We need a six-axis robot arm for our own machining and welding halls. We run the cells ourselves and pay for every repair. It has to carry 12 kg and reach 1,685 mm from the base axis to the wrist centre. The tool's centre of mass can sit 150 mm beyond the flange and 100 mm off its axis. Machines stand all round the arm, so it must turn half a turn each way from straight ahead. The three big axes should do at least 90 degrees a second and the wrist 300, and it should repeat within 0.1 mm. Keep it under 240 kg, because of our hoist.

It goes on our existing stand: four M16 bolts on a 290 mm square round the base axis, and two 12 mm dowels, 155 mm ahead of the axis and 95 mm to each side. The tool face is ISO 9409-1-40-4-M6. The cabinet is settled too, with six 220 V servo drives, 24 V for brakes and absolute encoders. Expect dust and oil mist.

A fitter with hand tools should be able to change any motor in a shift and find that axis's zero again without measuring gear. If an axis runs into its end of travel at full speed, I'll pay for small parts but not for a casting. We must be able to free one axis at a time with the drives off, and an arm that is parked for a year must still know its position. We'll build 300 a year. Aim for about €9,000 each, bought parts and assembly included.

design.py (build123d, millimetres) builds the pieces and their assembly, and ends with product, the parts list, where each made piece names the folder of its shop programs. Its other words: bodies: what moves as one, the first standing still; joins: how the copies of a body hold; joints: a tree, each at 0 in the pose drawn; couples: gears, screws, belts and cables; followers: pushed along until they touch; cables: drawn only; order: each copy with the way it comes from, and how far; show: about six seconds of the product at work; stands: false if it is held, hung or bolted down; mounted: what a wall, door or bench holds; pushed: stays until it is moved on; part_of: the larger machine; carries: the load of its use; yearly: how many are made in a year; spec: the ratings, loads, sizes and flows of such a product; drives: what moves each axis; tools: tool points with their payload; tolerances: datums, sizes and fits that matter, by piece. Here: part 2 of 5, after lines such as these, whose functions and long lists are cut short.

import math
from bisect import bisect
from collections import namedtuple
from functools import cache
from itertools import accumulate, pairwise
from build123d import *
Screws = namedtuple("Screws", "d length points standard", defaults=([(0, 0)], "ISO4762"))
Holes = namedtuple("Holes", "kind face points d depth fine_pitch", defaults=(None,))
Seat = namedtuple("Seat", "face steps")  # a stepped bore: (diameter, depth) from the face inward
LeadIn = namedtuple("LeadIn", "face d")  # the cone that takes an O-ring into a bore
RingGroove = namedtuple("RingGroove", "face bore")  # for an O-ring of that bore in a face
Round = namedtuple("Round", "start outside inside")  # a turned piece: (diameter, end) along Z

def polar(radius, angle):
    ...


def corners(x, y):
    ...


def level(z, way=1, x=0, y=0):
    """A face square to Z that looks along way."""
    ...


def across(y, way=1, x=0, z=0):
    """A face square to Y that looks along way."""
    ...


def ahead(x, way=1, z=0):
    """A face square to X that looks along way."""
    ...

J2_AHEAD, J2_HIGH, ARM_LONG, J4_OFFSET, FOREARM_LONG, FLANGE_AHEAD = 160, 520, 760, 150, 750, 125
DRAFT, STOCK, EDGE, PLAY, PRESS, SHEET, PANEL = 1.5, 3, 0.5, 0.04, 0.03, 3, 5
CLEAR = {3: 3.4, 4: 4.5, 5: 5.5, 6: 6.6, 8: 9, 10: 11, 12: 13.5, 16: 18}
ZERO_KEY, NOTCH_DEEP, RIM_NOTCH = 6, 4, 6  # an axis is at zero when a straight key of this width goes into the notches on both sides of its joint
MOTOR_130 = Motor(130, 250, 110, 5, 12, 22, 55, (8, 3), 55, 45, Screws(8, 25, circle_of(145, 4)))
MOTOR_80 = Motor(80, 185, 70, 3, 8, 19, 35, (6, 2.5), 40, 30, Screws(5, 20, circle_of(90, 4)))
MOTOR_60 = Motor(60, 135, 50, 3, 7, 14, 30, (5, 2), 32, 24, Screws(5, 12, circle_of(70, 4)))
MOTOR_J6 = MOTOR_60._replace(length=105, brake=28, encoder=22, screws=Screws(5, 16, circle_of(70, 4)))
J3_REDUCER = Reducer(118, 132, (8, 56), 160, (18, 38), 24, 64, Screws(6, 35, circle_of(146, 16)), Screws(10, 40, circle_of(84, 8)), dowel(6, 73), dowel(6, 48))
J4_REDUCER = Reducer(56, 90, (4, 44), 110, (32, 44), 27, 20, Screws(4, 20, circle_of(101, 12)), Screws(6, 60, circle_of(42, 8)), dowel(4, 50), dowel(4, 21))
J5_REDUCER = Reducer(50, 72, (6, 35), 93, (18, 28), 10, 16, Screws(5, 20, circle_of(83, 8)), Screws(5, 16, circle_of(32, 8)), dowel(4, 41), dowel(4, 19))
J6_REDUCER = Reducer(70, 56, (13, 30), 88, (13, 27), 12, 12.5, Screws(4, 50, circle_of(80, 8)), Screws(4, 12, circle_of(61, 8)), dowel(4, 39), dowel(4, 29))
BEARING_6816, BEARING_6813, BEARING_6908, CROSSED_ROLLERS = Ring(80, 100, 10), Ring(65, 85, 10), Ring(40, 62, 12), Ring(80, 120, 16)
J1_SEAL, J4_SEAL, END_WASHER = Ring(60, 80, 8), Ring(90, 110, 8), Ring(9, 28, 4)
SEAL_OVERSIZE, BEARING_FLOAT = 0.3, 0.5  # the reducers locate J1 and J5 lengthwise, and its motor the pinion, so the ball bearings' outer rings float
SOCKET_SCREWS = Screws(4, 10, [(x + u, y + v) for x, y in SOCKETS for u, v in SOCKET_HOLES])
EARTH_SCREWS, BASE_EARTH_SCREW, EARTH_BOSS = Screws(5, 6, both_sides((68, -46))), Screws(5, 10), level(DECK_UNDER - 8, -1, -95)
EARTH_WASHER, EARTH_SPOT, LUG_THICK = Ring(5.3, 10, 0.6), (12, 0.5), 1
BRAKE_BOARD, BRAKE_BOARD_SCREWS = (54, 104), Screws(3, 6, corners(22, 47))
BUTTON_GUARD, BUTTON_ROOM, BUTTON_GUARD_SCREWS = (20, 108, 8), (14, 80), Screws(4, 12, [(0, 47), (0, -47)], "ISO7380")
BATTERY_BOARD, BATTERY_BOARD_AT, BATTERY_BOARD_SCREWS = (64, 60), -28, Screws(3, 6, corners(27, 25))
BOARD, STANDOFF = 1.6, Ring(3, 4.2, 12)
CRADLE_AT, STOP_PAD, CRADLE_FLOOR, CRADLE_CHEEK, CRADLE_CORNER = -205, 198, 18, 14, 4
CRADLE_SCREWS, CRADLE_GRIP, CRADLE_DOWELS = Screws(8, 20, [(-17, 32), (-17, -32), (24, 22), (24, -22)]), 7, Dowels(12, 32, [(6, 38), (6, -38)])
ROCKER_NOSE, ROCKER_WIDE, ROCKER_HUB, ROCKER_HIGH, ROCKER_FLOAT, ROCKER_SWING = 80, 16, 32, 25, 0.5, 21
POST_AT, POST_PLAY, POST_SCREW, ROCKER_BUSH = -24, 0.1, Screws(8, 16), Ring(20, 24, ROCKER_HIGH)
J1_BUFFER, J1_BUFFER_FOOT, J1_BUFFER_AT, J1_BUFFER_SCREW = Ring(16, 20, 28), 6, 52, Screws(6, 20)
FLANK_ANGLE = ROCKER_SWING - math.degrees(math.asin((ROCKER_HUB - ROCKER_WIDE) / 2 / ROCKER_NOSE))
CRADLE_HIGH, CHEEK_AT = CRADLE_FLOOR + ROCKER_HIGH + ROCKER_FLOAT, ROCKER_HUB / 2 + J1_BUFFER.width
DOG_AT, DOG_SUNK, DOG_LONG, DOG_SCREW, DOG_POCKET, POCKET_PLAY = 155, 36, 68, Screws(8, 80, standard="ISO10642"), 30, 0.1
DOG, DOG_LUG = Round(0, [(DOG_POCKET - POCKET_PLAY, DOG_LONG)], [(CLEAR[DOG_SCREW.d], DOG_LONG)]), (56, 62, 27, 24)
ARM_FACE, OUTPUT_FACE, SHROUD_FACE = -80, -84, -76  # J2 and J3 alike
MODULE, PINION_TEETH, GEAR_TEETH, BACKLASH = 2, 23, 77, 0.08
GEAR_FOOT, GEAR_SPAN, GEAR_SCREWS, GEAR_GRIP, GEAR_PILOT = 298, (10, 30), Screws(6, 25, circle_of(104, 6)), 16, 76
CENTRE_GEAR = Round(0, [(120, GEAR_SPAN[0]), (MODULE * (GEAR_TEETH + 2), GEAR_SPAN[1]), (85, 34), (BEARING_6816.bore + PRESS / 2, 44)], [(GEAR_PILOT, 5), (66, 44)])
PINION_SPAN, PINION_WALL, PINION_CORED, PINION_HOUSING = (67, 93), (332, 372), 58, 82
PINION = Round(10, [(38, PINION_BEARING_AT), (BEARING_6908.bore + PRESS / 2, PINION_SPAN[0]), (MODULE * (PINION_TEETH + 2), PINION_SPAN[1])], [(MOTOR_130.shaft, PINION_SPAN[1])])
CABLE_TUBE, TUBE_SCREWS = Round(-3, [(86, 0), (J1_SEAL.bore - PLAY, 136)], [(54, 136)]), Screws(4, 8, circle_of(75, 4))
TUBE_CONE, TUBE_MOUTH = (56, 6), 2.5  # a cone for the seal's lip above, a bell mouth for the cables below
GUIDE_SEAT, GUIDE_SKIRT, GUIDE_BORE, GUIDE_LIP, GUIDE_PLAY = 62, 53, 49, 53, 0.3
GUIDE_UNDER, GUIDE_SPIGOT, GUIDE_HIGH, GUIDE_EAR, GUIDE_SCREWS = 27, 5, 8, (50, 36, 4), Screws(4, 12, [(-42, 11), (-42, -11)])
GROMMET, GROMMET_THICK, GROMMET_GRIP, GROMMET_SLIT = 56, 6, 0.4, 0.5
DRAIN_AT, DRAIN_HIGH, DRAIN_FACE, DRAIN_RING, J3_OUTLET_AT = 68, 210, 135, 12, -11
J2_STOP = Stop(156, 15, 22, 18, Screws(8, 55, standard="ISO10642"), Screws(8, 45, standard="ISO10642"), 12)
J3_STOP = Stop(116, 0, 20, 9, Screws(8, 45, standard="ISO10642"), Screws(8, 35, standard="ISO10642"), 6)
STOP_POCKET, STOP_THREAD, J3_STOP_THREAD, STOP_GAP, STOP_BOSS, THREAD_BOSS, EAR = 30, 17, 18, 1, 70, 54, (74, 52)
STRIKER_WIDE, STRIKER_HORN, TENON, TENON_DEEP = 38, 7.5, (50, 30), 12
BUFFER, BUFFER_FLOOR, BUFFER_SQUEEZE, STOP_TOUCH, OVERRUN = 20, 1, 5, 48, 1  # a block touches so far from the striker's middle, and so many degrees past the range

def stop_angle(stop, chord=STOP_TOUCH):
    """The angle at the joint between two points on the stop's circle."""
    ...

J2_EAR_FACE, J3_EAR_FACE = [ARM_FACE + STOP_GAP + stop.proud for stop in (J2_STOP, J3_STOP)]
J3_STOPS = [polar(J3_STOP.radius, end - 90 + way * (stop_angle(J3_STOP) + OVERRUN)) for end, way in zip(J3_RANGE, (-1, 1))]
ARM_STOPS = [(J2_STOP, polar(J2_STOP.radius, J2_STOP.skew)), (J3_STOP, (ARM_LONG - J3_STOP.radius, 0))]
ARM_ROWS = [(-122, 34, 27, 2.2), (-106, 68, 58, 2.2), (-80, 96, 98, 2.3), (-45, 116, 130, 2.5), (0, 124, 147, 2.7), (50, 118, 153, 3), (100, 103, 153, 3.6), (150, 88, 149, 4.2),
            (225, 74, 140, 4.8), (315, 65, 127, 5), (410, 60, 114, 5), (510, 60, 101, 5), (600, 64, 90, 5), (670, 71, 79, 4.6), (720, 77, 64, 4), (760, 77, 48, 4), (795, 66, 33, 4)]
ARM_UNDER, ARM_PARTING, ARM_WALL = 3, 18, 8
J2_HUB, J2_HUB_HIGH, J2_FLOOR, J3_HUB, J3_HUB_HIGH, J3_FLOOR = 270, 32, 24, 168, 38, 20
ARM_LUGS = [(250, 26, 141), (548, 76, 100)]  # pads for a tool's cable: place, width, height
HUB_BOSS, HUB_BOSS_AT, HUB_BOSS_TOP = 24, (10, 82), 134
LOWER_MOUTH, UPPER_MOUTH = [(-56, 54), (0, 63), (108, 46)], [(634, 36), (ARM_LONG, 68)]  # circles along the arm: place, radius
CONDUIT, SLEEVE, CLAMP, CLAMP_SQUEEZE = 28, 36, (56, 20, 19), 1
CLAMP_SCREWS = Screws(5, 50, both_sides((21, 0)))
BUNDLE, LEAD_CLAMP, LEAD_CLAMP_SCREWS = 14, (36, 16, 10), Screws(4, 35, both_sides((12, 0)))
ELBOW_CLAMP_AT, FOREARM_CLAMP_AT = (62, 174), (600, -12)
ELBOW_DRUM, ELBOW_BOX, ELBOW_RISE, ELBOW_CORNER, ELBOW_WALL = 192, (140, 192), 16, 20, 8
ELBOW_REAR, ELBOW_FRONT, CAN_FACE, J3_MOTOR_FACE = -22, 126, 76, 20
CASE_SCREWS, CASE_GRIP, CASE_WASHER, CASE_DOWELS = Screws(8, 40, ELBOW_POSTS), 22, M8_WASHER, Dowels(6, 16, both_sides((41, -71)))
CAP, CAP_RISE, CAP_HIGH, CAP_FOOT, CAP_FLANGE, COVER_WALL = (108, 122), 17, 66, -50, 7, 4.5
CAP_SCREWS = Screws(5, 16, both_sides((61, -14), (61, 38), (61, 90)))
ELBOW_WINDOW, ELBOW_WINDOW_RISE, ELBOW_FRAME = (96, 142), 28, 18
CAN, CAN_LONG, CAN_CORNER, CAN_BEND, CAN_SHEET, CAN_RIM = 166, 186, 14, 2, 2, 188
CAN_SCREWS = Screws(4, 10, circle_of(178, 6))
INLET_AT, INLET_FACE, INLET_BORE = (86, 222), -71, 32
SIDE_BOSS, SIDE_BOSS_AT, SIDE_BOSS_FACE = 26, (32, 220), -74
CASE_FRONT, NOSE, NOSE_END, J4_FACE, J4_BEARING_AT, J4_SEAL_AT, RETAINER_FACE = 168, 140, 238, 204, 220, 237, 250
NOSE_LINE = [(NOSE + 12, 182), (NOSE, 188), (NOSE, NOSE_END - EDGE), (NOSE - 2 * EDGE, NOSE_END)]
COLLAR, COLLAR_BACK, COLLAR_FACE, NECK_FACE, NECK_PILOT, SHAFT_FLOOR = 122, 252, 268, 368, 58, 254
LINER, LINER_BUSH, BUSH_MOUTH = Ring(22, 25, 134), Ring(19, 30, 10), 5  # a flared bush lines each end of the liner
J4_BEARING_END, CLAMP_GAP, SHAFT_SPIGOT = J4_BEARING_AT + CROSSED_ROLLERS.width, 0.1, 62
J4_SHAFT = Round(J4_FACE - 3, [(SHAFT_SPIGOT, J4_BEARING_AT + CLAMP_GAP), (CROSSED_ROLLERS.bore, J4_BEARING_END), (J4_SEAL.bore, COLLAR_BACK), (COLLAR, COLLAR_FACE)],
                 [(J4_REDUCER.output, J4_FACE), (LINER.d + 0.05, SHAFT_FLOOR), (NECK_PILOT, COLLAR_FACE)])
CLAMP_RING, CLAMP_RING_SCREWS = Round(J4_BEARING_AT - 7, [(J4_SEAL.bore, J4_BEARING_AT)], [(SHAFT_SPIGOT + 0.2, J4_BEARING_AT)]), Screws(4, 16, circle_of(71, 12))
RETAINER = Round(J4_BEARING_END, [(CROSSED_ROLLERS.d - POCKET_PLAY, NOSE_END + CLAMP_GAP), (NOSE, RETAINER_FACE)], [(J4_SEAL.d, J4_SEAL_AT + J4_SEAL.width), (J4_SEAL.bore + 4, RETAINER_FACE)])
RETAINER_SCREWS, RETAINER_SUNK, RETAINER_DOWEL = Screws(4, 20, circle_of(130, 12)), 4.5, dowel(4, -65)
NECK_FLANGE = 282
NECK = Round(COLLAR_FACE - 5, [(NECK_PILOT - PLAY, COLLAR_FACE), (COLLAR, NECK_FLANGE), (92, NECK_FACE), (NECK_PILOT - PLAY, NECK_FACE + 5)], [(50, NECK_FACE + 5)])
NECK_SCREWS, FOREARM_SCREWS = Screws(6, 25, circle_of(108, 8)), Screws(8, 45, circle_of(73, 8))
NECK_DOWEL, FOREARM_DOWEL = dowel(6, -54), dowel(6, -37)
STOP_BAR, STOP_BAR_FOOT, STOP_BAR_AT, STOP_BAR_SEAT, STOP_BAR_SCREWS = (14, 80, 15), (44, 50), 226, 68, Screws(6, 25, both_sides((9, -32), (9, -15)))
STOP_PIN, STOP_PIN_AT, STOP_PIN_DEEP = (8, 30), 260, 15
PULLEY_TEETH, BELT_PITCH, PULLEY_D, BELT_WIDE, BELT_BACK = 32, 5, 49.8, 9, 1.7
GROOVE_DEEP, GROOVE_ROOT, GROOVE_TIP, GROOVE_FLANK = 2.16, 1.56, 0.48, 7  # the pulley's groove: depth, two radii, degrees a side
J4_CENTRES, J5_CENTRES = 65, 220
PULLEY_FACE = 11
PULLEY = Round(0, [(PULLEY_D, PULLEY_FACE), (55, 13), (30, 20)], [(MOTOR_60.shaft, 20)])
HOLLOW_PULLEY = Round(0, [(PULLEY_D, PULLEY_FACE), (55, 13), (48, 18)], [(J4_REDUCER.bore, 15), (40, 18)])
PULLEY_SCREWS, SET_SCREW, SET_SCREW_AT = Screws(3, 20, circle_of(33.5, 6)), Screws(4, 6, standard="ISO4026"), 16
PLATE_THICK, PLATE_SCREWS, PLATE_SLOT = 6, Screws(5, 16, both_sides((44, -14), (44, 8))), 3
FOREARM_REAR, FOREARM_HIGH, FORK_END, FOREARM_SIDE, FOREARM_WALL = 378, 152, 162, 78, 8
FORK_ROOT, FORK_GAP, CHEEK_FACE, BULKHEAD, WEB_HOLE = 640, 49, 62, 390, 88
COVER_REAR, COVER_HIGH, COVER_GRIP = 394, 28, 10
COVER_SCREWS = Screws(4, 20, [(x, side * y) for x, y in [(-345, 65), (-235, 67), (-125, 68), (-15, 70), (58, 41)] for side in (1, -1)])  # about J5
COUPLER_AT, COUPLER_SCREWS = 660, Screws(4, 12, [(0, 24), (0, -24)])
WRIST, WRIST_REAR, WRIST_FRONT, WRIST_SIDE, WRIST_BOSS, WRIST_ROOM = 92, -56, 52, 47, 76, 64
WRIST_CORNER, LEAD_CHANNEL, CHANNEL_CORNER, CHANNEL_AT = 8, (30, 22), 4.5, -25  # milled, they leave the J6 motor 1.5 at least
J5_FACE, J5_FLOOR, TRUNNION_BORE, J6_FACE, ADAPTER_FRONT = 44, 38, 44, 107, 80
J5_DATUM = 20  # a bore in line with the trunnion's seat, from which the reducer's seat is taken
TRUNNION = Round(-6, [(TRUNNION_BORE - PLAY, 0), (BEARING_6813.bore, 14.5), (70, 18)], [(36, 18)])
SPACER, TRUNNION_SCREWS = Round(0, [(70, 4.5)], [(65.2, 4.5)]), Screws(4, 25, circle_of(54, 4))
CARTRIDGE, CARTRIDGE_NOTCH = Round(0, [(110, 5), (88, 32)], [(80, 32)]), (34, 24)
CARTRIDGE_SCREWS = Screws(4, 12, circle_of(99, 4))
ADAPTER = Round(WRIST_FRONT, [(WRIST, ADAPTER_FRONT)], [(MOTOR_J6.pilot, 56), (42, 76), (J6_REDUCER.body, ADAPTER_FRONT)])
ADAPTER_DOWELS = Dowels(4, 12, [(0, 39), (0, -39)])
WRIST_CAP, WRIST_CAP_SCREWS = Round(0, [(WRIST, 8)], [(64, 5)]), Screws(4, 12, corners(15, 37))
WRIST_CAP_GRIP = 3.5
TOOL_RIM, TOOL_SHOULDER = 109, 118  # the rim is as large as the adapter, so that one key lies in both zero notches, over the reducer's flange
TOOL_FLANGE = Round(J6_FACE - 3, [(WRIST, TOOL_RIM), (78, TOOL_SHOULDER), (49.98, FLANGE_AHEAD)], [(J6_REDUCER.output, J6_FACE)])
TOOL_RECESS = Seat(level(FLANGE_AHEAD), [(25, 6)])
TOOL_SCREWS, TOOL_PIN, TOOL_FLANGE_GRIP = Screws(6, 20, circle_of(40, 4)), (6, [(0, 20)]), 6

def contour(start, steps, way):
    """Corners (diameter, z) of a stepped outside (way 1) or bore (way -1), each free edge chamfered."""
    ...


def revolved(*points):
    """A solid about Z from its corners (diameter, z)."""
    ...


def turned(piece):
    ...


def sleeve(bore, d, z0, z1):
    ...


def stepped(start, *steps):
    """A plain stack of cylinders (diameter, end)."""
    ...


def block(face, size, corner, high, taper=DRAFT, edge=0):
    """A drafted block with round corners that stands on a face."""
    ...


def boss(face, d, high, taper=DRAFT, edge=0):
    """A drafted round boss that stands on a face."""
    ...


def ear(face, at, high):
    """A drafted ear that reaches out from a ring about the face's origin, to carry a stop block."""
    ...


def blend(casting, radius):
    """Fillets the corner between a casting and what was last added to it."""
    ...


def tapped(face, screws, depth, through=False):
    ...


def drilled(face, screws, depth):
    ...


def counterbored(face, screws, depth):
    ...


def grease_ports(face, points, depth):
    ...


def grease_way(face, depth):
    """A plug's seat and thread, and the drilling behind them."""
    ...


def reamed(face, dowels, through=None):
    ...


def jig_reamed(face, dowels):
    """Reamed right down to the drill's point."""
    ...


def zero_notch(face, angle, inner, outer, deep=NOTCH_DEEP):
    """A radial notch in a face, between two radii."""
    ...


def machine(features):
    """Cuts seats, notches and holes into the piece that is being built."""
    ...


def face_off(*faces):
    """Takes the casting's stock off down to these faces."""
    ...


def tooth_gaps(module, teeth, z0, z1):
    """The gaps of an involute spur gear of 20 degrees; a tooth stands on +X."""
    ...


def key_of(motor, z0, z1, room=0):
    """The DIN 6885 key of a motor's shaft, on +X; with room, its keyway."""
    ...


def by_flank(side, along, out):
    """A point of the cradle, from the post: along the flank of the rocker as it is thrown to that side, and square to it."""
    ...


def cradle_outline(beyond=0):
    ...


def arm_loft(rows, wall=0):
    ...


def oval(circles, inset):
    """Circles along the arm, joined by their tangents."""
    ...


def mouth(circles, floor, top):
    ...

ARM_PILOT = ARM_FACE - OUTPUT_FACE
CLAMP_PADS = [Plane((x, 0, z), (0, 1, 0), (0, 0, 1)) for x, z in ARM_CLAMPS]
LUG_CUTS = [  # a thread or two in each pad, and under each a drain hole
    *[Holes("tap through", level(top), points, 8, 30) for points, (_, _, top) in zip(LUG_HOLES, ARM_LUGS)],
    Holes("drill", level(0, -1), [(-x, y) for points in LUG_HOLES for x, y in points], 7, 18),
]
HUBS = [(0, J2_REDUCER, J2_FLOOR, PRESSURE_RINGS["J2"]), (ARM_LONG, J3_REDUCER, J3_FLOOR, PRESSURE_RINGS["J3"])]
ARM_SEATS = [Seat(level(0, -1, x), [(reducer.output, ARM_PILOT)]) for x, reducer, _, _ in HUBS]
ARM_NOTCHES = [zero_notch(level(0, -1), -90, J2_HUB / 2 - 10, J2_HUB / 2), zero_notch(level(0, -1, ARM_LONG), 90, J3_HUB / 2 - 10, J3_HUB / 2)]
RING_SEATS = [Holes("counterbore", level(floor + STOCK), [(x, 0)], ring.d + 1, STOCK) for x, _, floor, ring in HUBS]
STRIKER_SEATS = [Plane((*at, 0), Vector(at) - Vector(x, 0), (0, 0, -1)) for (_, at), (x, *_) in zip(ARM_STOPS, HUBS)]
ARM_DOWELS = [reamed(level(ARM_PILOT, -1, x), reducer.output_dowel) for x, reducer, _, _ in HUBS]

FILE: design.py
ARM_HOLES = [
    *[drilled(level(ARM_PILOT, -1, x), reducer.output_screws, floor - 2) for x, reducer, floor, _ in HUBS],
    *[grease_ports(level(ARM_PILOT, -1, x), [(0, 0)], floor - ARM_PILOT) for x, _, floor, _ in HUBS],
    *[tapped(level(TENON_DEEP, -1, *at), stop.striker_screw, STOP_THREAD, through=True) for stop, at in ARM_STOPS],
    *[tapped(pad, CLAMP_SCREWS, 10) for pad in CLAMP_PADS],
]


def tenon_outline(play=0):
    with BuildSketch() as outline:
        SlotOverall(TENON[0] - play, TENON[1] - play, rotation=90)
    return outline.face()


@cache
def arm_skin():
    with BuildPart() as skin:
        add(arm_loft(ARM_ROWS))
        for x, d, high in ((0, J2_HUB, J2_HUB_HIGH), (ARM_LONG, J3_HUB, J3_HUB_HIGH)):
            with BuildSketch(Plane.XZ.shift_origin((x, 0, 0))) as hub:
                Polygon((0, -STOCK), (d / 2 - 1, -STOCK), (d / 2, ARM_PARTING - 1), (d / 2 - 1, high), (0, high), align=None)
                fillet(hub.vertices().group_by(Axis.Y)[-1].sort_by(Axis.X)[-1], 6)
            revolve(axis=Axis((x, 0, 0), (0, 0, 1)))
            if d == J2_HUB:
                blend(skin, 6)
        for _, at in ARM_STOPS:
            add(boss(level(ARM_WALL, -1, *at), STOP_BOSS, ARM_WALL + STOCK, 5))
        add(boss(level(HUB_BOSS_TOP - 40, 1, *HUB_BOSS_AT), HUB_BOSS + 4, 40, 3, 3))
        for x, wide, top in ARM_LUGS:
            add(block(level(top - 14, x=x), (22, wide), 7, 14, 5, 2))
            blend(skin, 2.5)
    return skin.part


@cache
def arm_mouths():
    return mouth(LOWER_MOUTH, J2_FLOOR + STOCK, 185), mouth(UPPER_MOUTH, J3_FLOOR + STOCK, 120)


@cache
def arm_room():
    with BuildPart() as room:
        add(arm_loft(ARM_ROWS[2:-3], ARM_WALL))
        add(block(level(0, x=20), (300, 300), 60, J2_FLOOR + 2), mode=Mode.SUBTRACT)  # hub plates
        add(block(level(0, x=ARM_LONG), (350, 300), 60, J3_FLOOR + 2), mode=Mode.SUBTRACT)
        add(block(level(J2_FLOOR + 2, x=-40), (100, 80), 30, 10))
        for opening in arm_mouths():
            add(opening)
        add(boss(level(0, 1, *ARM_STOPS[0][1]), THREAD_BOSS, TENON_DEEP + STOP_THREAD, 5), mode=Mode.SUBTRACT)
        for pad in CLAMP_PADS:
            add(block(pad.offset(J3_FLOOR - pad.origin.Z), (CLAMP[0] + 2, CLAMP[1] + 2), 6, pad.origin.Z - J3_FLOOR + 2), mode=Mode.SUBTRACT)
    return room.part


@cache
def arm_casting():
    with BuildPart() as casting:
        add(arm_skin())
        add(arm_room(), mode=Mode.SUBTRACT)
        fillet(casting.edges(Select.NEW), 2.5)
    return casting.part


def make_lower_arm():
    with BuildPart() as arm:
        add(arm_casting())
        face_off(level(0, -1))
        with BuildSketch(*CLAMP_PADS):
            RectangleRounded(CLAMP[0] + 3, CLAMP[1] + 3, 6)
        extrude(amount=STOCK, mode=Mode.SUBTRACT)
        with BuildSketch(*STRIKER_SEATS):
            add(tenon_outline())
        extrude(amount=-TENON_DEEP, mode=Mode.SUBTRACT)
        machine(ARM_SEATS + ARM_NOTCHES + RING_SEATS + ARM_DOWELS + ARM_HOLES + LUG_CUTS)
    return arm.part


# Elbow

J3_CASE_SEAT, J3_MOTOR_SEAT = OUTPUT_FACE + J3_REDUCER.flange_span[1], across(J3_MOTOR_FACE)
ELBOW_FRONT_SEAT, ELBOW_REAR_SEAT = ahead(ELBOW_FRONT, 1, J4_OFFSET), ahead(ELBOW_REAR, -1, J4_OFFSET)
INLET_SEAT, INLET_SCREWS = across(INLET_FACE, -1, *INLET_AT), Screws(4, 10, corners(19, 19))
J3_OUTLET = Plane((2 - ELBOW_DRUM / 2, J3_OUTLET_AT, 0), (0, -1, 0), (-1, 0, 0))
J3_FLANGE_RING = 74  # it lies in a groove of its own, so that the motor's short pilot has the whole mouth of its bore
ELBOW_CLAMP_SEAT = Plane((ELBOW_CLAMP_AT[0], ELBOW_BOX[0] / 2 - ELBOW_WALL, ELBOW_CLAMP_AT[1]), (0, 0, 1), (0, -1, 0))
ELBOW_CUTS = [
    Seat(across(SHROUD_FACE, -1), [(J3_REDUCER.flange + 2, J3_CASE_SEAT - SHROUD_FACE), (J3_REDUCER.body, 50)]),
    LeadIn(across(J3_CASE_SEAT, -1), J3_REDUCER.body),
    tapped(across(J3_CASE_SEAT, -1), J3_REDUCER.case_screws, 17),
    reamed(across(J3_CASE_SEAT, -1), J3_REDUCER.case_dowel),
    Holes("counterbore", across(J3_EAR_FACE - 1, -1), J3_STOPS, STOP_POCKET, J3_STOP.sunk + 1),
    Holes("tap", across(J3_EAR_FACE + J3_STOP.sunk, -1), J3_STOPS, J3_STOP.screw.d, J3_STOP_THREAD),
    zero_notch(across(SHROUD_FACE, -1), 180, J3_HUB / 2 - 10, ELBOW_DRUM / 2),
    Seat(INLET_SEAT, [(INLET_BORE, 26)]),
    tapped(INLET_SEAT, INLET_SCREWS, 8),
    Holes("tap", across(SIDE_BOSS_FACE, -1), [SIDE_BOSS_AT], 6, 8),
    Seat(J3_MOTOR_SEAT, [(MOTOR_80.pilot, J3_MOTOR_FACE + 3)]),
    RingGroove(J3_MOTOR_SEAT, J3_FLANGE_RING),
    tapped(J3_MOTOR_SEAT, MOTOR_80.screws, 14),
    tapped(across(CAN_FACE), CAN_SCREWS, 10),
    drilled(ELBOW_CLAMP_SEAT.reverse().offset(ELBOW_WALL), LEAD_CLAMP_SCREWS, ELBOW_WALL + 1),
    tapped(ELBOW_FRONT_SEAT, CASE_SCREWS, 21),
    reamed(ELBOW_FRONT_SEAT, CASE_DOWELS),
    tapped(ELBOW_REAR_SEAT, CAP_SCREWS, 10),
    *grease_way(J3_OUTLET, 33),
]
MOTOR_ROOM, ELBOW_ROOM, ELBOW_ROOM_CORNER = 160, (ELBOW_BOX[0] - 2 * ELBOW_WALL, ELBOW_BOX[1] - 2 * ELBOW_WALL), 52


@cache
def elbow_skin():
    with BuildPart() as skin:
        with BuildSketch(ahead(ELBOW_REAR - STOCK, 1, J4_OFFSET + ELBOW_RISE)) as box:
            wide, high = ELBOW_BOX[0] / 2, ELBOW_BOX[1] / 2
            Polygon((0, high + 1), (-wide, high - 1), (-wide, 1 - high), (0, -high - 1), (wide, 1 - high), (wide, high - 1), align=None)
            fillet(box.vertices().filter_by(lambda v: abs(v.X) > 1), ELBOW_CORNER)
        extrude(amount=ELBOW_FRONT - ELBOW_REAR + 2 * STOCK)
        add(across(0) * revolved((0, SHROUD_FACE - STOCK), (ELBOW_DRUM - 4, SHROUD_FACE - STOCK), (ELBOW_DRUM, 0), (ELBOW_DRUM - 4, CAN_FACE + STOCK), (0, CAN_FACE + STOCK)))
        blend(skin, 4)
        with BuildSketch(Plane.XZ):  # rib under the box
            Polygon((70, -45), (118, -10), (118, 76), (40, 76), align=None)
        extrude(amount=7, both=True, taper=5)
        blend(skin, 3)
        add(ear(across(0, -1), J3_STOPS[1], -J3_EAR_FACE))
        add(ear(across(0, 1), (-J3_STOPS[1][0], J3_STOPS[1][1]), 9))
        add(block(INLET_SEAT.offset(-10), (52, 52), 6, 10 + STOCK))
        add(boss(across(SIDE_BOSS_FACE + 8, -1, *SIDE_BOSS_AT), SIDE_BOSS, 8, 5, 2))
    return skin.part


@cache
def elbow_room():
    """The J4 motor's box, the J3 reducer's and motor's rooms, and the cable way between them"""
    with BuildPart() as room:
        add(block(ahead(ELBOW_FRONT + STOCK, -1, J4_OFFSET + ELBOW_RISE), ELBOW_ROOM, ELBOW_ROOM_CORNER, ELBOW_FRONT + STOCK - ELBOW_REAR - ELBOW_FRAME, 0))
        add(block(ahead(ELBOW_REAR - STOCK, 1, J4_OFFSET + ELBOW_WINDOW_RISE), ELBOW_WINDOW, 30, ELBOW_FRAME + STOCK, 0))
        add(boss(across(J3_EAR_FACE, 1, *J3_STOPS[0]), STOP_POCKET + 10, J3_STOP.sunk + J3_STOP_THREAD + 8, 0), mode=Mode.SUBTRACT)
        add(across(0) * sleeve(0, ELBOW_DRUM + 2, SHROUD_FACE, CAN_FACE), mode=Mode.SUBTRACT)
        add(across(0) * stepped(SHROUD_FACE - STOCK, (J3_REDUCER.flange - 4, J3_CASE_SEAT - STOCK), (J3_REDUCER.body - 2 * STOCK, -2), (MOTOR_80.pilot - 2 * STOCK, J3_MOTOR_FACE + STOCK), (MOTOR_ROOM, CAN_FACE + STOCK)))
        add(across(0) * sleeve(124, MOTOR_ROOM, J3_MOTOR_FACE - 6, CAN_FACE))
        add(block(level(50, x=20, y=42), (60, 28), 10, 85, 0))
    return room.part


def make_elbow_housing():
    with BuildPart() as elbow:
        add(elbow_skin())
        add(elbow_room(), mode=Mode.SUBTRACT)
        face_off(across(SHROUD_FACE, -1), across(CAN_FACE))
        with BuildSketch(ELBOW_FRONT_SEAT):
            with Locations((0, ELBOW_RISE)):
                Rectangle(ELBOW_BOX[0] + 4, ELBOW_BOX[1] + 4)
        with BuildSketch(ELBOW_REAR_SEAT):
            with Locations((0, CAP_FOOT - 1)):
                Rectangle(ELBOW_BOX[0] + 4, ELBOW_BOX[1], align=(Align.CENTER, Align.MIN))
        with BuildSketch(J3_MOTOR_SEAT):
            Circle(64)
        with BuildSketch(INLET_SEAT):
            Rectangle(56, 56)
        extrude(amount=STOCK, mode=Mode.SUBTRACT)
        machine(ELBOW_CUTS)
    return elbow.part


CAP_FACE, CAP_FLANGE_SIZE = level(CAP_FLANGE), (ELBOW_BOX[0], ELBOW_RISE + ELBOW_BOX[1] / 2 - 1 - CAP_FOOT)
CAP_CUTS = [drilled(CAP_FACE, CAP_SCREWS, CAP_FLANGE), counterbored(CAP_FACE.offset(2), CAP_SCREWS, 2)]


@cache
def cap_skin():
    with BuildPart() as skin:
        add(block(level(-STOCK, y=CAP_FOOT + CAP_FLANGE_SIZE[1] / 2), CAP_FLANGE_SIZE, 18, CAP_FLANGE + 2 + STOCK, 2, 1.5))
        add(block(level(CAP_FLANGE, y=CAP_RISE), CAP, 20, CAP_HIGH - CAP_FLANGE, 3, 14))
        blend(skin, 2)
    return skin.part


def cap_room():
    return block(level(-STOCK, y=CAP_RISE), [side + 1 - 2 * COVER_WALL for side in CAP], 16, CAP_HIGH + STOCK - COVER_WALL, 3, 10)


def make_elbow_cover():
    with BuildPart() as cap:
        add(cap_skin())
        add(cap_room(), mode=Mode.SUBTRACT)
        face_off(level(0, -1))
        machine(CAP_CUTS)
    return cap.part


def can_line(out=0):
    """The inside of the spun can, from the middle of its end to its rim; out shifts it through the sheet."""
    wall, flange = CAN / 2 - CAN_SHEET + out, CAN_LONG - out
    with BuildLine() as line:
        Line((0, -out), (wall - CAN_CORNER - out, -out))
        RadiusArc((wall - CAN_CORNER - out, -out), (wall, CAN_CORNER), -CAN_CORNER - out)
        bend = CAN_BEND + CAN_SHEET - out
        Line((wall, CAN_CORNER), (wall, flange - bend))
        RadiusArc((wall, flange - bend), (wall + bend, flange), bend)
        Line((wall + bend, flange), (CAN_RIM / 2, flange))
    return line.line


CAN_CUTS = [drilled(level(CAN_LONG), CAN_SCREWS, CAN_SHEET)]


def make_motor_can():
    with BuildPart() as can:
        with BuildSketch(Plane.XZ):
            with BuildLine():
                add(can_line())
                add(can_line(CAN_SHEET))
                Line((0, 0), (0, -CAN_SHEET))
                Line((CAN_RIM / 2, CAN_LONG), (CAN_RIM / 2, CAN_LONG - CAN_SHEET))
            make_face()
        revolve(axis=Axis.Z)
        machine(CAN_CUTS)
    return can.part


# Gear case: Z along J4

J4_CASE_SEAT, BAR_SEAT = J4_FACE - J4_REDUCER.flange_span[0], ahead(-STOP_BAR_SEAT, -1, STOP_BAR_AT)
CASE_BORE = [(J4_REDUCER.flange + 4, J4_CASE_SEAT), (J4_REDUCER.body, J4_FACE), (J4_SEAL.bore + 4, J4_BEARING_AT - 2), (J4_SEAL.d, J4_BEARING_AT), (CROSSED_ROLLERS.d, NOSE_END)]
CASE_CUTS = [
    Holes("counterbore", level(CASE_FRONT), CASE_SCREWS.points, CASE_WASHER.d + 1, CASE_FRONT - ELBOW_FRONT - CASE_GRIP),
    drilled(level(ELBOW_FRONT + CASE_GRIP), CASE_SCREWS, CASE_GRIP),
    reamed(level(ELBOW_FRONT, -1), CASE_DOWELS),
    tapped(level(ELBOW_FRONT, -1, y=J4_CENTRES), PLATE_SCREWS, 12),
    tapped(level(J4_CASE_SEAT, -1), J4_REDUCER.case_screws, 10),
    jig_reamed(level(J4_CASE_SEAT, -1), J4_REDUCER.case_dowel),
    tapped(BAR_SEAT, STOP_BAR_SCREWS, 12),
    tapped(level(NOSE_END), RETAINER_SCREWS, 14),
    reamed(level(NOSE_END), RETAINER_DOWEL),
]


@cache
def case_skin():
    rear = ELBOW_FRONT - STOCK
    with BuildPart() as skin:
        add(block(level(rear, y=ELBOW_RISE), ELBOW_BOX, ELBOW_CORNER, CASE_FRONT - rear, 3, 12))
        add(boss(level(rear), NOSE + 11, NOSE_END + STOCK - rear))
        blend(skin, 4)
    return skin.part


@cache
def case_room():
    """The bore as cored, and the belt's pocket"""
    rear = ELBOW_FRONT - STOCK
    with BuildPart() as room:
        add(stepped(rear, (CASE_BORE[0][0] - 2 * STOCK, J4_CASE_SEAT - STOCK), (J4_REDUCER.body - 2 * STOCK, NOSE_END + STOCK)))
        add(block(level(rear, y=J4_CENTRES / 2), (64, J4_CENTRES + 66), 28, 34, 2, 4))
    return room.part


def make_gear_case():
    with BuildPart() as case:
        add(case_skin())
        add(case_room(), mode=Mode.SUBTRACT)
        face_off(level(ELBOW_FRONT, -1), level(NOSE_END))
        add(revolved(*NOSE_LINE, (NOSE_LINE[0][0], NOSE_END)), mode=Mode.SUBTRACT)
        add(revolved((0, ELBOW_FRONT), *contour(ELBOW_FRONT, CASE_BORE, -1), (0, NOSE_END)), mode=Mode.SUBTRACT)
        with BuildSketch(BAR_SEAT):
            Rectangle(NOSE, STOP_BAR[1] + 1)
        extrude(amount=8, mode=Mode.SUBTRACT)
        machine(CASE_CUTS)
    return case.part


# Forearm

def on_j5(y, way):
    return across(y, way, FOREARM_LONG)


def forearm_outline(rear, inset, corner):
    """The forearm from the side, about J5."""
    slope = (FORK_END - FOREARM_HIGH) / 2 / (FOREARM_LONG - FOREARM_REAR)
    end, x = FORK_END / 2 - inset, rear - FOREARM_LONG
    with BuildSketch() as outline:
        with BuildLine():
            sides = FilletPolyline((-end * slope, end), (x, end + x * slope), (x, -end - x * slope), (-end * slope, -end), radius=corner)
            TangentArc((-end * slope, -end), (-end * slope, end), tangent=sides % 1)
        make_face()
    return outline.sketch


COVER_SEATS = [Plane((FOREARM_LONG, way * FOREARM_SIDE, 0), (1, 0, 0), (0, way, 0)) for way in (-1, 1)]
J5_PLATE_SEAT = Plane((FOREARM_LONG - J5_CENTRES, CHEEK_FACE, 0), (0, 0, -1), (0, 1, 0))
COUPLER_SEAT, J5_PAD, FORK_TIP = across(-CHEEK_FACE, -1, COUPLER_AT), 112, ahead(FOREARM_LONG + FORK_END / 2)
FOREARM_PADS = [(J5_PLATE_SEAT, (106, 96)), (COUPLER_SEAT, (26, 62))]
FOREARM_CLAMP_SEAT, FAR_WALL = across(FORK_GAP, -1, *FOREARM_CLAMP_AT), CHEEK_FACE - STOCK - FORK_GAP
FOREARM_CUTS = [
    Seat(ahead(NECK_FACE, -1), [(NECK_PILOT, BULKHEAD - NECK_FACE + STOCK)]),
    drilled(ahead(NECK_FACE, -1), FOREARM_SCREWS, BULKHEAD - NECK_FACE),
    reamed(ahead(NECK_FACE, -1), FOREARM_DOWEL),
    Seat(on_j5(CHEEK_FACE, 1), [(J5_REDUCER.body, CHEEK_FACE - FORK_GAP + 1)]),
    tapped(on_j5(CHEEK_FACE, 1), J5_REDUCER.case_screws, CHEEK_FACE - FORK_GAP, through=True),
    reamed(on_j5(CHEEK_FACE, 1), J5_REDUCER.case_dowel),
    tapped(J5_PLATE_SEAT, PLATE_SCREWS, CHEEK_FACE - FORK_GAP, through=True),
    drilled(FOREARM_CLAMP_SEAT.reverse().offset(FAR_WALL), LEAD_CLAMP_SCREWS, FAR_WALL + 1),
    Seat(on_j5(-CHEEK_FACE, -1), [(BEARING_6813.d, BEARING_6813.width + 2 * BEARING_FLOAT), (80, CHEEK_FACE - FORK_GAP + 3)]),
    tapped(on_j5(-CHEEK_FACE, -1), CARTRIDGE_SCREWS, CHEEK_FACE - FORK_GAP, through=True),
    tapped(COUPLER_SEAT, COUPLER_SCREWS, CHEEK_FACE - FORK_GAP, through=True),
    *[tapped(seat, COVER_SCREWS, 11) for seat in COVER_SEATS],
    zero_notch(FORK_TIP, 180, -FORK_GAP - 9, -FORK_GAP, NOTCH_DEEP + 2),
]


@cache
def forearm_skin():
    with BuildPart() as skin:
        with BuildSketch(on_j5(0, -1)):
            add(forearm_outline(FOREARM_REAR, 0, 20))
        extrude(amount=FOREARM_SIDE + STOCK, both=True, taper=DRAFT)
        add(ahead(0) * revolved((0, NECK_FACE - STOCK), (100, NECK_FACE - STOCK), (132, FOREARM_REAR + 3), (0, FOREARM_REAR + 3)))
        blend(skin, 6)
    return skin.part


@cache
def forearm_room():
    """A pocket under each cover, the J5 motor's room and the gap of the fork"""
    floor, rear, front = CHEEK_FACE - STOCK, FOREARM_REAR + FOREARM_WALL + 1, FORK_ROOT - FOREARM_WALL
    with BuildPart() as room:
        for seat in COVER_SEATS:
            with BuildSketch(seat.offset(floor - FOREARM_SIDE)):
                add(cover_opening())
        extrude(amount=FOREARM_SIDE + STOCK - floor)
        for seat, size in FOREARM_PADS:
            add(block(seat.offset(-STOCK), size, 8, 2 * STOCK, 0), mode=Mode.SUBTRACT)
        for way in (1, -1):
            add(boss(on_j5(way * floor, way), J5_PAD, 2 * STOCK, 0), mode=Mode.SUBTRACT)
        add(block(across(-floor, 1, (rear + front) / 2), (front - rear, FOREARM_HIGH - 2 * FOREARM_WALL), 12, floor + FORK_GAP, 0, 5))
        add(block(J5_PLATE_SEAT.offset(-16) * Pos(0, 4), (68, 76), 8, 22, 0))
        add(boss(ahead(rear), WEB_HOLE, BULKHEAD + 2 - rear, 0), mode=Mode.SUBTRACT)
        add(ahead(0) * stepped(NECK_FACE - STOCK, (NECK_PILOT - 2 * STOCK, BULKHEAD + 10), (WEB_HOLE, FORK_ROOT + 5)))
        add(block(level(-FORK_END / 2 - 1, x=FORK_ROOT + 105), (210, 2 * FORK_GAP), 2, FORK_END + 2, 0))
    return room.part


def make_forearm():
    with BuildPart() as forearm:
        add(forearm_skin())
        add(forearm_room(), mode=Mode.SUBTRACT)
        face_off(ahead(NECK_FACE, -1), *COVER_SEATS)
        for seat, size in FOREARM_PADS:
            with BuildSketch(seat):
                Rectangle(size[0] + 2, size[1] + 2)
        with BuildSketch(on_j5(CHEEK_FACE, 1), on_j5(-CHEEK_FACE, -1)):
            Circle(J5_PAD / 2 + 1)
        with BuildSketch(ahead(BULKHEAD)):
            Circle(WEB_HOLE / 2 + 1)
        extrude(amount=STOCK + 1, mode=Mode.SUBTRACT)
        machine(FOREARM_CUTS)
    return forearm.part


def cover_opening():
    with BuildSketch() as opening:
        add(forearm_outline(COVER_REAR + FOREARM_WALL, 2 + FOREARM_WALL, 8))
        with Locations(*COVER_SCREWS.points):
            Circle(8, mode=Mode.SUBTRACT)
    return opening.sketch


COVER_CUTS = [counterbored(level(COVER_HIGH), COVER_SCREWS, COVER_HIGH - COVER_GRIP), drilled(level(COVER_GRIP), COVER_SCREWS, COVER_GRIP)]


def cover_dome(wall):
    with BuildPart() as dome:
        with BuildSketch(level(-STOCK)):
            add(forearm_outline(COVER_REAR - 2 + 1.2 * wall, 2 + wall, 14 - wall))
        with BuildSketch(level(COVER_HIGH - wall)):
            add(forearm_outline(COVER_REAR + 20 + 0.5 * wall, 4 + wall, 14 - wall))
        loft(ruled=True)
        fillet(dome.edges().group_by(Axis.Z)[-1], 8 - wall)
    return dome.part


def cover_room():
    with BuildPart() as room:
        add(cover_dome(COVER_WALL))
        for x, y in COVER_SCREWS.points:
            toward_wall = Pos(x, y, COVER_HIGH) * Rot(180, 0, -math.degrees(math.atan2(y, max(x, 0))))
            add(block(toward_wall * Pos(8, 0), (32, 16), 7.5, COVER_HIGH + STOCK, 2), mode=Mode.SUBTRACT)
    return room.part


def make_forearm_cover():
    with BuildPart() as cover:
        add(cover_dome(0))
        add(cover_room(), mode=Mode.SUBTRACT)
        face_off(level(0, -1))
        machine(COVER_CUTS)
    return cover.part

# Wrist body: X along J6

WRIST_CUTS = [
    Seat(across(WRIST_SIDE), [(J5_REDUCER.output, WRIST_SIDE - J5_FACE)]),
    drilled(across(J5_FACE), J5_REDUCER.output_screws, J5_FACE - J5_FLOOR),
    reamed(across(J5_FACE), J5_REDUCER.output_dowel, through=J5_FACE - J5_FLOOR),
    Seat(across(-WRIST_SIDE, -1), [(TRUNNION_BORE, 20), (TRUNNION_BORE - 1, WRIST_SIDE + J5_FLOOR)]),
    Holes("ream through", across(J5_FLOOR, -1), [(0, 0)], J5_DATUM, WRIST_SIDE + 2 - J5_FLOOR),
    tapped(across(-WRIST_SIDE, -1), TRUNNION_SCREWS, 9),
    tapped(ahead(WRIST_FRONT), J6_REDUCER.case_screws, 10),
    reamed(ahead(WRIST_FRONT), ADAPTER_DOWELS),
    tapped(ahead(WRIST_REAR, -1), WRIST_CAP_SCREWS, 10),
]


@cache
def wrist_skin():
    with BuildPart() as skin:
        add(ahead(0) * sleeve(0, WRIST, WRIST_REAR - STOCK, WRIST_FRONT + STOCK))
        for way in (1, -1):
            add(boss(across(0, way), WRIST_BOSS, WRIST_SIDE + 2, 2))
    return skin.part


def wrist_outlines(stock=0):
    """The J6 motor's room and the channel for its leads"""
    with BuildSketch() as motor:
        RectangleRounded(WRIST_ROOM - 2 * stock, WRIST_ROOM - 2 * stock, WRIST_CORNER)
    with BuildSketch() as leads, Locations((CHANNEL_AT, 0)):
        RectangleRounded(*[side - 2 * stock for side in LEAD_CHANNEL], CHANNEL_CORNER)
    return motor.face(), leads.face()


def wrist_room(stock=0):
    with BuildPart() as room:
        with BuildSketch(ahead(WRIST_REAR - STOCK)):
            add(wrist_outlines(stock))
        extrude(amount=WRIST_FRONT - WRIST_REAR + 2 * STOCK)
    return room.part


def make_wrist_body():
    with BuildPart() as wrist:
        add(wrist_skin())
        add(wrist_room(), mode=Mode.SUBTRACT)
        face_off(ahead(WRIST_FRONT), ahead(WRIST_REAR, -1), across(WRIST_SIDE), across(-WRIST_SIDE, -1))
        machine(WRIST_CUTS)
    return wrist.part


# Turned pieces

GEAR_CUTS = [counterbored(level(GEAR_SPAN[1]), GEAR_SCREWS, GEAR_SPAN[1] - GEAR_GRIP), drilled(level(GEAR_GRIP), GEAR_SCREWS, GEAR_GRIP)]
TUBE_CUTS = [drilled(level(CABLE_TUBE.start, -1), TUBE_SCREWS, -CABLE_TUBE.start)]
PIN_SEAT = ahead(COLLAR / 2, 1, STOP_PIN_AT)
SHAFT_CUTS = [
    drilled(level(SHAFT_FLOOR), J4_REDUCER.output_screws, SHAFT_FLOOR - J4_FACE),
    tapped(level(COLLAR_FACE), NECK_SCREWS, COLLAR_FACE - COLLAR_BACK, through=True),
    tapped(level(J4_BEARING_AT + CLAMP_GAP, -1), CLAMP_RING_SCREWS, 10),
    Holes("ream", PIN_SEAT, [(0, 0)], STOP_PIN[0], STOP_PIN_DEEP),
    reamed(level(J4_FACE, -1), J4_REDUCER.output_dowel),
    reamed(level(COLLAR_FACE), NECK_DOWEL),
    zero_notch(level(COLLAR_FACE), 90, COLLAR / 2 - RIM_NOTCH, COLLAR / 2, COLLAR_FACE - COLLAR_BACK + EDGE),
]
CLAMP_RING_CUTS = [drilled(level(CLAMP_RING.start, -1), CLAMP_RING_SCREWS, J4_BEARING_AT - CLAMP_RING.start)]
RETAINER_FLAT = STOP_BAR_SEAT - 0.2  # under the stop bar
RETAINER_CUTS = [
    counterbored(level(RETAINER_FACE), RETAINER_SCREWS, RETAINER_SUNK),
    drilled(level(RETAINER_FACE - RETAINER_SUNK), RETAINER_SCREWS, RETAINER_FACE - RETAINER_SUNK - NOSE_END),
    reamed(level(RETAINER_FACE), RETAINER_DOWEL, through=RETAINER_FACE - NOSE_END),
    zero_notch(level(RETAINER_FACE), 90, COLLAR / 2 - RIM_NOTCH, NOSE / 2, 3),
]
NECK_CUTS = [
    drilled(level(COLLAR_FACE, -1), NECK_SCREWS, NECK_FLANGE - COLLAR_FACE),
    reamed(level(COLLAR_FACE, -1), NECK_DOWEL),
    tapped(level(NECK_FACE), FOREARM_SCREWS, 21),
    reamed(level(NECK_FACE), FOREARM_DOWEL),
]
SET_SCREW_SEAT = ahead(PULLEY.outside[-1][0] / 2, 1, SET_SCREW_AT)
PULLEY_CUTS = [tapped(SET_SCREW_SEAT, SET_SCREW, 7, through=True)]
HOLLOW_PULLEY_CUTS = [drilled(level(0, -1), PULLEY_SCREWS, HOLLOW_PULLEY.inside[0][1])]
TRUNNION_HEAD = level(TRUNNION.outside[-1][1])
TRUNNION_CUTS = [drilled(TRUNNION_HEAD, TRUNNION_SCREWS, TRUNNION.outside[-1][1])]
CARTRIDGE_RIM = level(CARTRIDGE.outside[0][1])
CARTRIDGE_CUTS = [drilled(CARTRIDGE_RIM, CARTRIDGE_SCREWS, CARTRIDGE.outside[0][1])]
ADAPTER_CUTS = [
    drilled(level(WRIST_FRONT, -1), J6_REDUCER.case_screws, ADAPTER_FRONT - WRIST_FRONT),
    tapped(level(WRIST_FRONT, -1), MOTOR_J6.screws, 11),
    reamed(level(WRIST_FRONT, -1), ADAPTER_DOWELS),
    reamed(level(ADAPTER_FRONT), J6_REDUCER.case_dowel),
    zero_notch(level(ADAPTER_FRONT), 0, WRIST / 2 - RIM_NOTCH, WRIST / 2, 15),  # for J5 and J6 alike
]
WRIST_CAP_CUTS = [counterbored(level(WRIST_CAP.outside[0][1]), WRIST_CAP_SCREWS, WRIST_CAP.outside[0][1] - WRIST_CAP_GRIP), drilled(level(WRIST_CAP_GRIP), WRIST_CAP_SCREWS, WRIST_CAP_GRIP)]
TOOL_FLANGE_CUTS = [
    TOOL_RECESS,
    counterbored(level(TOOL_SHOULDER), J6_REDUCER.output_screws, TOOL_SHOULDER - J6_FACE - TOOL_FLANGE_GRIP),
    drilled(level(J6_FACE + TOOL_FLANGE_GRIP), J6_REDUCER.output_screws, TOOL_FLANGE_GRIP),
    tapped(level(FLANGE_AHEAD), TOOL_SCREWS, 10),
    Holes("ream", level(FLANGE_AHEAD), TOOL_PIN[1], TOOL_PIN[0], 8),
    reamed(level(J6_FACE, -1), J6_REDUCER.output_dowel),
    zero_notch(level(TOOL_FLANGE.start, -1), 180, WRIST / 2 - RIM_NOTCH, WRIST / 2, TOOL_RIM - TOOL_FLANGE.start + EDGE),
]
KEY_ROOM, SINK_HEAD = 0.3, 2.24 * DOG_SCREW.d


def turned_and_drilled(piece, cuts):
    with BuildPart() as part:
        add(turned(piece))
        machine(cuts)
    return part.part


def make_centre_gear():
    with BuildPart() as gear:
        add(turned(CENTRE_GEAR))
        add(tooth_gaps(MODULE, GEAR_TEETH, *GEAR_SPAN), mode=Mode.SUBTRACT)
        machine(GEAR_CUTS)
    return gear.part


def make_pinion():
    with BuildPart() as pinion:
        add(turned(PINION))
        add(tooth_gaps(MODULE, PINION_TEETH, *PINION_SPAN), mode=Mode.SUBTRACT)
        add(key_of(MOTOR_130, PINION.start, PINION_SPAN[1], KEY_ROOM), mode=Mode.SUBTRACT)
    return pinion.part


def groove_side():
    """One side of the groove on +X: where its root's arc, its flank and its tip's arc end."""
    rim = PULLEY_D / 2
    root, along, square = Vector(rim - GROOVE_DEEP + GROOVE_ROOT, 0), Vector(polar(1, GROOVE_FLANK)), Vector(polar(1, GROOVE_FLANK + 90))
    beside = root + square * (GROOVE_ROOT + GROOVE_TIP)
    tip = beside + along * (math.sqrt((rim - GROOVE_TIP) ** 2 - beside.dot(square) ** 2) - beside.dot(along))
    return [(p.X, p.Y) for p in (root + square * GROOVE_ROOT, tip - square * GROOVE_TIP, tip.normalized() * rim)]


def pulley_grooves():
    root, flank, tip = groove_side()
    with BuildSketch() as groove:
        with BuildLine():
            RadiusArc((PULLEY_D / 2 - GROOVE_DEEP, 0), root, GROOVE_ROOT)
            Line(root, flank)
            RadiusArc(flank, tip, -GROOVE_TIP)
            Line(tip, (PULLEY_D / 2 + 2, 0))
            mirror(about=Plane.XZ)
        make_face()
    with BuildPart() as grooves:
        with BuildSketch():
            with PolarLocations(0, PULLEY_TEETH):
                add(groove.sketch)
        extrude(amount=PULLEY_FACE)
    return grooves.part


def make_pulley():
    with BuildPart() as pulley:
        add(turned(PULLEY))
        add(pulley_grooves(), mode=Mode.SUBTRACT)
        add(key_of(MOTOR_60, 0, PULLEY.outside[-1][1], KEY_ROOM), mode=Mode.SUBTRACT)
        machine(PULLEY_CUTS)
    return pulley.part


def make_hollow_pulley():
    with BuildPart() as pulley:
        add(turned(HOLLOW_PULLEY))
        add(pulley_grooves(), mode=Mode.SUBTRACT)
        machine(HOLLOW_PULLEY_CUTS)
    return pulley.part


def make_cable_cartridge():
    with BuildPart() as cartridge:
        add(turned(CARTRIDGE))
        with BuildSketch(level(CARTRIDGE.outside[-1][1])):
            Rectangle(CARTRIDGE.outside[0][0], CARTRIDGE_NOTCH[0], align=(Align.MAX, Align.CENTER))
        extrude(amount=-CARTRIDGE_NOTCH[1], mode=Mode.SUBTRACT)
        machine(CARTRIDGE_CUTS)
    return cartridge.part


def turned_and_sunk(piece):
    with BuildPart() as stop:
        add(turned(piece))
        with Locations((0, 0, piece.outside[0][1])):
            CounterSinkHole(piece.inside[0][0] / 2, SINK_HEAD / 2, counter_sink_angle=90)
    return stop.part


def stop_round(stop):
    long = stop.sunk + stop.proud
    return Round(0, [(STOP_POCKET - POCKET_PLAY, long)], [(CLEAR[stop.screw.d], long)])


def make_stop_block():
    return turned_and_sunk(stop_round(J2_STOP))


def make_j3_stop_block():
    return turned_and_sunk(stop_round(J3_STOP))


def make_cable_tube():
    (d, top), (bore, _), foot = CABLE_TUBE.outside[-1], CABLE_TUBE.inside[0], CABLE_TUBE.start
    with BuildPart() as tube:
        add(turned(CABLE_TUBE))
        add(revolved((TUBE_CONE[0], top), (d, top - TUBE_CONE[1]), (d, top)), mode=Mode.SUBTRACT)
        add(revolved((bore + 2 * TUBE_MOUTH, foot), (bore, foot + TUBE_MOUTH), (bore, foot)), mode=Mode.SUBTRACT)
        machine(TUBE_CUTS)
    return tube.part


def make_j4_shaft():
    return turned_and_drilled(J4_SHAFT, SHAFT_CUTS)


def make_j4_clamp_ring():
    return turned_and_drilled(CLAMP_RING, CLAMP_RING_CUTS)


def make_j4_retainer():
    with BuildPart() as retainer:
        add(turned(RETAINER))
        face_off(ahead(-RETAINER_FLAT, -1))
        machine(RETAINER_CUTS)
    return retainer.part


CRUSH_CUP = Round(0, [(J1_BUFFER.d, J1_BUFFER.width)], [(J1_BUFFER.bore, J1_BUFFER.width - J1_BUFFER_FOOT)])
CRUSH_CUP_CUTS = [tapped(level(J1_BUFFER.width), J1_BUFFER_SCREW, J1_BUFFER_FOOT, through=True)]


def make_j1_buffer():
    return turned_and_drilled(CRUSH_CUP, CRUSH_CUP_CUTS)


def make_neck():
    return turned_and_drilled(NECK, NECK_CUTS)


def make_trunnion():
    return turned_and_drilled(TRUNNION, TRUNNION_CUTS)


def make_j6_adapter():
    return turned_and_drilled(ADAPTER, ADAPTER_CUTS)


def make_wrist_cap():
    return turned_and_drilled(WRIST_CAP, WRIST_CAP_CUTS)


def make_tool_flange():
    return turned_and_drilled(TOOL_FLANGE, TOOL_FLANGE_CUTS)


def make_stop_dog():
    return turned_and_sunk(DOG)


def make_spacer_ring():
    return turned(SPACER)


def make_cable_liner():
    return sleeve(LINER.bore, LINER.d, 0, LINER.width)


# Milled pieces

CRADLE_CUTS = [
    counterbored(level(CRADLE_FLOOR), CRADLE_SCREWS, CRADLE_FLOOR - CRADLE_GRIP),
    drilled(level(CRADLE_GRIP), CRADLE_SCREWS, CRADLE_GRIP),
    reamed(level(CRADLE_FLOOR), CRADLE_DOWELS, through=CRADLE_FLOOR),
    tapped(level(CRADLE_HIGH, x=POST_AT), POST_SCREW, 16),
]
CHEEK_BACKS = [Plane((*by_flank(side, J1_BUFFER_AT, CHEEK_AT + CRADLE_CHEEK), CRADLE_FLOOR + ROCKER_HIGH / 2), (0, 0, 1), polar(1, side * (90 + FLANK_ANGLE))) for side in (-1, 1)]
CHEEK_CUTS = [drilled(back, J1_BUFFER_SCREW, CRADLE_CHEEK) for back in CHEEK_BACKS]
ROCKER_BORE = Seat(level(ROCKER_HIGH), [(ROCKER_BUSH.d, ROCKER_HIGH + 1)])
BAR_CUTS = [drilled(level(STOP_BAR[2]), STOP_BAR_SCREWS, STOP_BAR[2])]
CLAMP_AXIS, LEAD_CLAMP_AXIS = CLAMP[2], LEAD_CLAMP[2]
CLAMP_CUTS, LEAD_CLAMP_CUTS = [drilled(level(CLAMP_AXIS), CLAMP_SCREWS, CLAMP_AXIS)], [drilled(level(LEAD_CLAMP_AXIS), LEAD_CLAMP_SCREWS, LEAD_CLAMP_AXIS)]


def make_stop_cradle():
    with BuildPart() as cradle:
        with BuildSketch():
            add(cradle_outline())
        extrude(amount=CRADLE_FLOOR)
        with BuildSketch():
            add(cradle_outline())
            Polygon(*[by_flank(side, along, CHEEK_AT) for side in (1, -1) for along in (2 * ROCKER_NOSE, -ROCKER_HUB)[::side]], align=None, mode=Mode.SUBTRACT)
            with Locations((POST_AT, 0)):
                Circle((ROCKER_BUSH.bore - POST_PLAY) / 2)
        extrude(amount=CRADLE_HIGH)
        machine(CRADLE_CUTS + CHEEK_CUTS)
    return cradle.part


def buffer_angle(stop):
    return stop_angle(stop) - stop_angle(stop, (STOP_POCKET + BUFFER) / 2)


def on_stop_circle(stop, angle):
    """Two points of a striker, whose joint lies on its -X."""
    x, y = polar(stop.radius, angle)
    return [(x - stop.radius, y), (x - stop.radius, -y)]


def striker_outline(stop):
    """A piece of a ring about the joint; its hollow ends are the blocks' seats."""
    seat = buffer_angle(stop) + stop_angle(stop, (STOP_POCKET + BUFFER) / 2 - BUFFER_SQUEEZE)
    end = seat - stop_angle(stop, STOP_POCKET / 2 - STRIKER_HORN)
    with BuildSketch() as outline:
        with Locations((-stop.radius, 0)):
            Circle(stop.radius + STRIKER_WIDE / 2)
            Circle(stop.radius - STRIKER_WIDE / 2, mode=Mode.SUBTRACT)
            Polygon((0, 0), polar(2 * stop.radius, -end), polar(2 * stop.radius, end), align=None, mode=Mode.INTERSECT)
        with Locations(*on_stop_circle(stop, seat)):
            Circle(STOP_POCKET / 2, mode=Mode.SUBTRACT)
        fillet(outline.vertices(), 1.5)
    return outline.face()


def striker_cuts(stop):
    top = level(stop.proud)
    return [Holes("counterbore", top, on_stop_circle(stop, buffer_angle(stop)), BUFFER, stop.proud - BUFFER_FLOOR), drilled(top, stop.striker_screw, stop.proud + TENON_DEEP - EDGE)]


def striker(stop):
    with BuildPart() as part:
        with BuildSketch():
            add(striker_outline(stop))
        extrude(amount=stop.proud)
        with BuildSketch():
            add(tenon_outline(POCKET_PLAY))
        extrude(amount=EDGE - TENON_DEEP)
        machine(striker_cuts(stop))
        with Locations((0, 0, stop.proud)):
            CounterSinkHole(CLEAR[stop.striker_screw.d] / 2, SINK_HEAD / 2, counter_sink_angle=90)
    return part.part


def make_j2_striker():
    return striker(J2_STOP)


def make_j3_striker():
    return striker(J3_STOP)


def make_stop_rocker():
    with BuildPart() as rocker:
        with BuildSketch():
            add(oval([(0, ROCKER_HUB / 2), (ROCKER_NOSE, ROCKER_WIDE / 2)], 0))
        extrude(amount=ROCKER_HIGH)
        machine([ROCKER_BORE])
    return rocker.part


def make_stop_bar():
    with BuildPart() as bar:
        with BuildSketch() as outline:
            Rectangle(*STOP_BAR[:2])
            with Locations((0, -STOP_BAR[1] / 2)):
                Rectangle(*STOP_BAR_FOOT, align=(Align.CENTER, Align.MIN))
            fillet(outline.vertices().sort_by_distance((0, 0, 0))[:2], 8)
            fillet(outline.vertices().filter_by(lambda v: abs(v.X) > STOP_BAR_FOOT[0] / 2 - 1 or v.Y > STOP_BAR[1] / 2 - 1), 3)
        extrude(amount=STOP_BAR[2])
        machine(BAR_CUTS)
    return bar.part


def half_clamp(size, held, cuts):
    long, wide, high = size
    with BuildPart() as half:
        with BuildSketch(Plane.XZ):
            Rectangle(long, high, align=(Align.CENTER, Align.MIN))
            with Locations((0, high)):
                Circle((held - CLAMP_SQUEEZE) / 2, mode=Mode.SUBTRACT)
        extrude(amount=wide / 2, both=True)
        machine(cuts)
    return half.part


def make_clamp_half():
    return half_clamp(CLAMP, CONDUIT, CLAMP_CUTS)


def make_lead_clamp_half():
    return half_clamp(LEAD_CLAMP, BUNDLE, LEAD_CLAMP_CUTS)


# Printed pieces

def make_cable_guide():
    d, (long, wide, thick) = GUIDE_SEAT - GUIDE_PLAY, GUIDE_EAR
    with BuildPart() as guide:
        with BuildSketch():
            RectangleRounded(long, wide, 6, align=(Align.MAX, Align.CENTER))
            clearance_holes(GUIDE_SCREWS)
        extrude(amount=thick)
        add(stepped(-GUIDE_UNDER, (GUIDE_SKIRT, -GUIDE_SPIGOT), (d, GUIDE_HIGH)))
        add(stepped(-GUIDE_UNDER, (GUIDE_BORE, 0), (GROMMET, GROMMET_THICK), (GUIDE_LIP, GUIDE_HIGH)), mode=Mode.SUBTRACT)
        for end in (0, -1):
            chamfer(guide.edges().group_by(Axis.Z)[end], EDGE)
    return guide.part


def make_button_guard():
    """The brake buttons lie 7 under its rim: only a fingertip that is put into the slot reaches them."""
    with BuildPart() as guard:
        add(block(level(0), BUTTON_GUARD[:2], 5, BUTTON_GUARD[2], 0, 1))
        add(block(level(0), BUTTON_ROOM, 4, BUTTON_GUARD[2], 0), mode=Mode.SUBTRACT)
        machine([drilled(level(BUTTON_GUARD[2]), BUTTON_GUARD_SCREWS, BUTTON_GUARD[2])])
    return guard.part


# Sheet pieces

def clearance_holes(*sets):
    """Cuts the holes for these screws into the sketch that is being drawn."""
    for screws in sets:
        with Locations(*screws.points):
            Circle(CLEAR[screws.d] / 2, mode=Mode.SUBTRACT)


BATTERY_BOARD_HOLES = [(BATTERY_BOARD_AT + x, y) for x, y in BATTERY_BOARD_SCREWS.points]
CONNECTOR_PLATE_CUTS = [
    tapped(level(PANEL), SOCKET_SCREWS, PANEL, through=True),
    tapped(level(PANEL), EARTH_SCREWS, PANEL, through=True),
    tapped(level(PANEL), BUTTON_GUARD_SCREWS, PANEL, through=True),
    Holes("drill", level(PANEL), BRAKE_BOARD_SCREWS.points, STANDOFF.d, PANEL),
]
EARTH_SPOTS = [Holes("counterbore", level(0, -1), EARTH_SCREWS.points, *EARTH_SPOT)]
LEAD_PLATE_CUTS = [tapped(level(SHEET), LEAD_CLAMP_SCREWS, SHEET, through=True)]
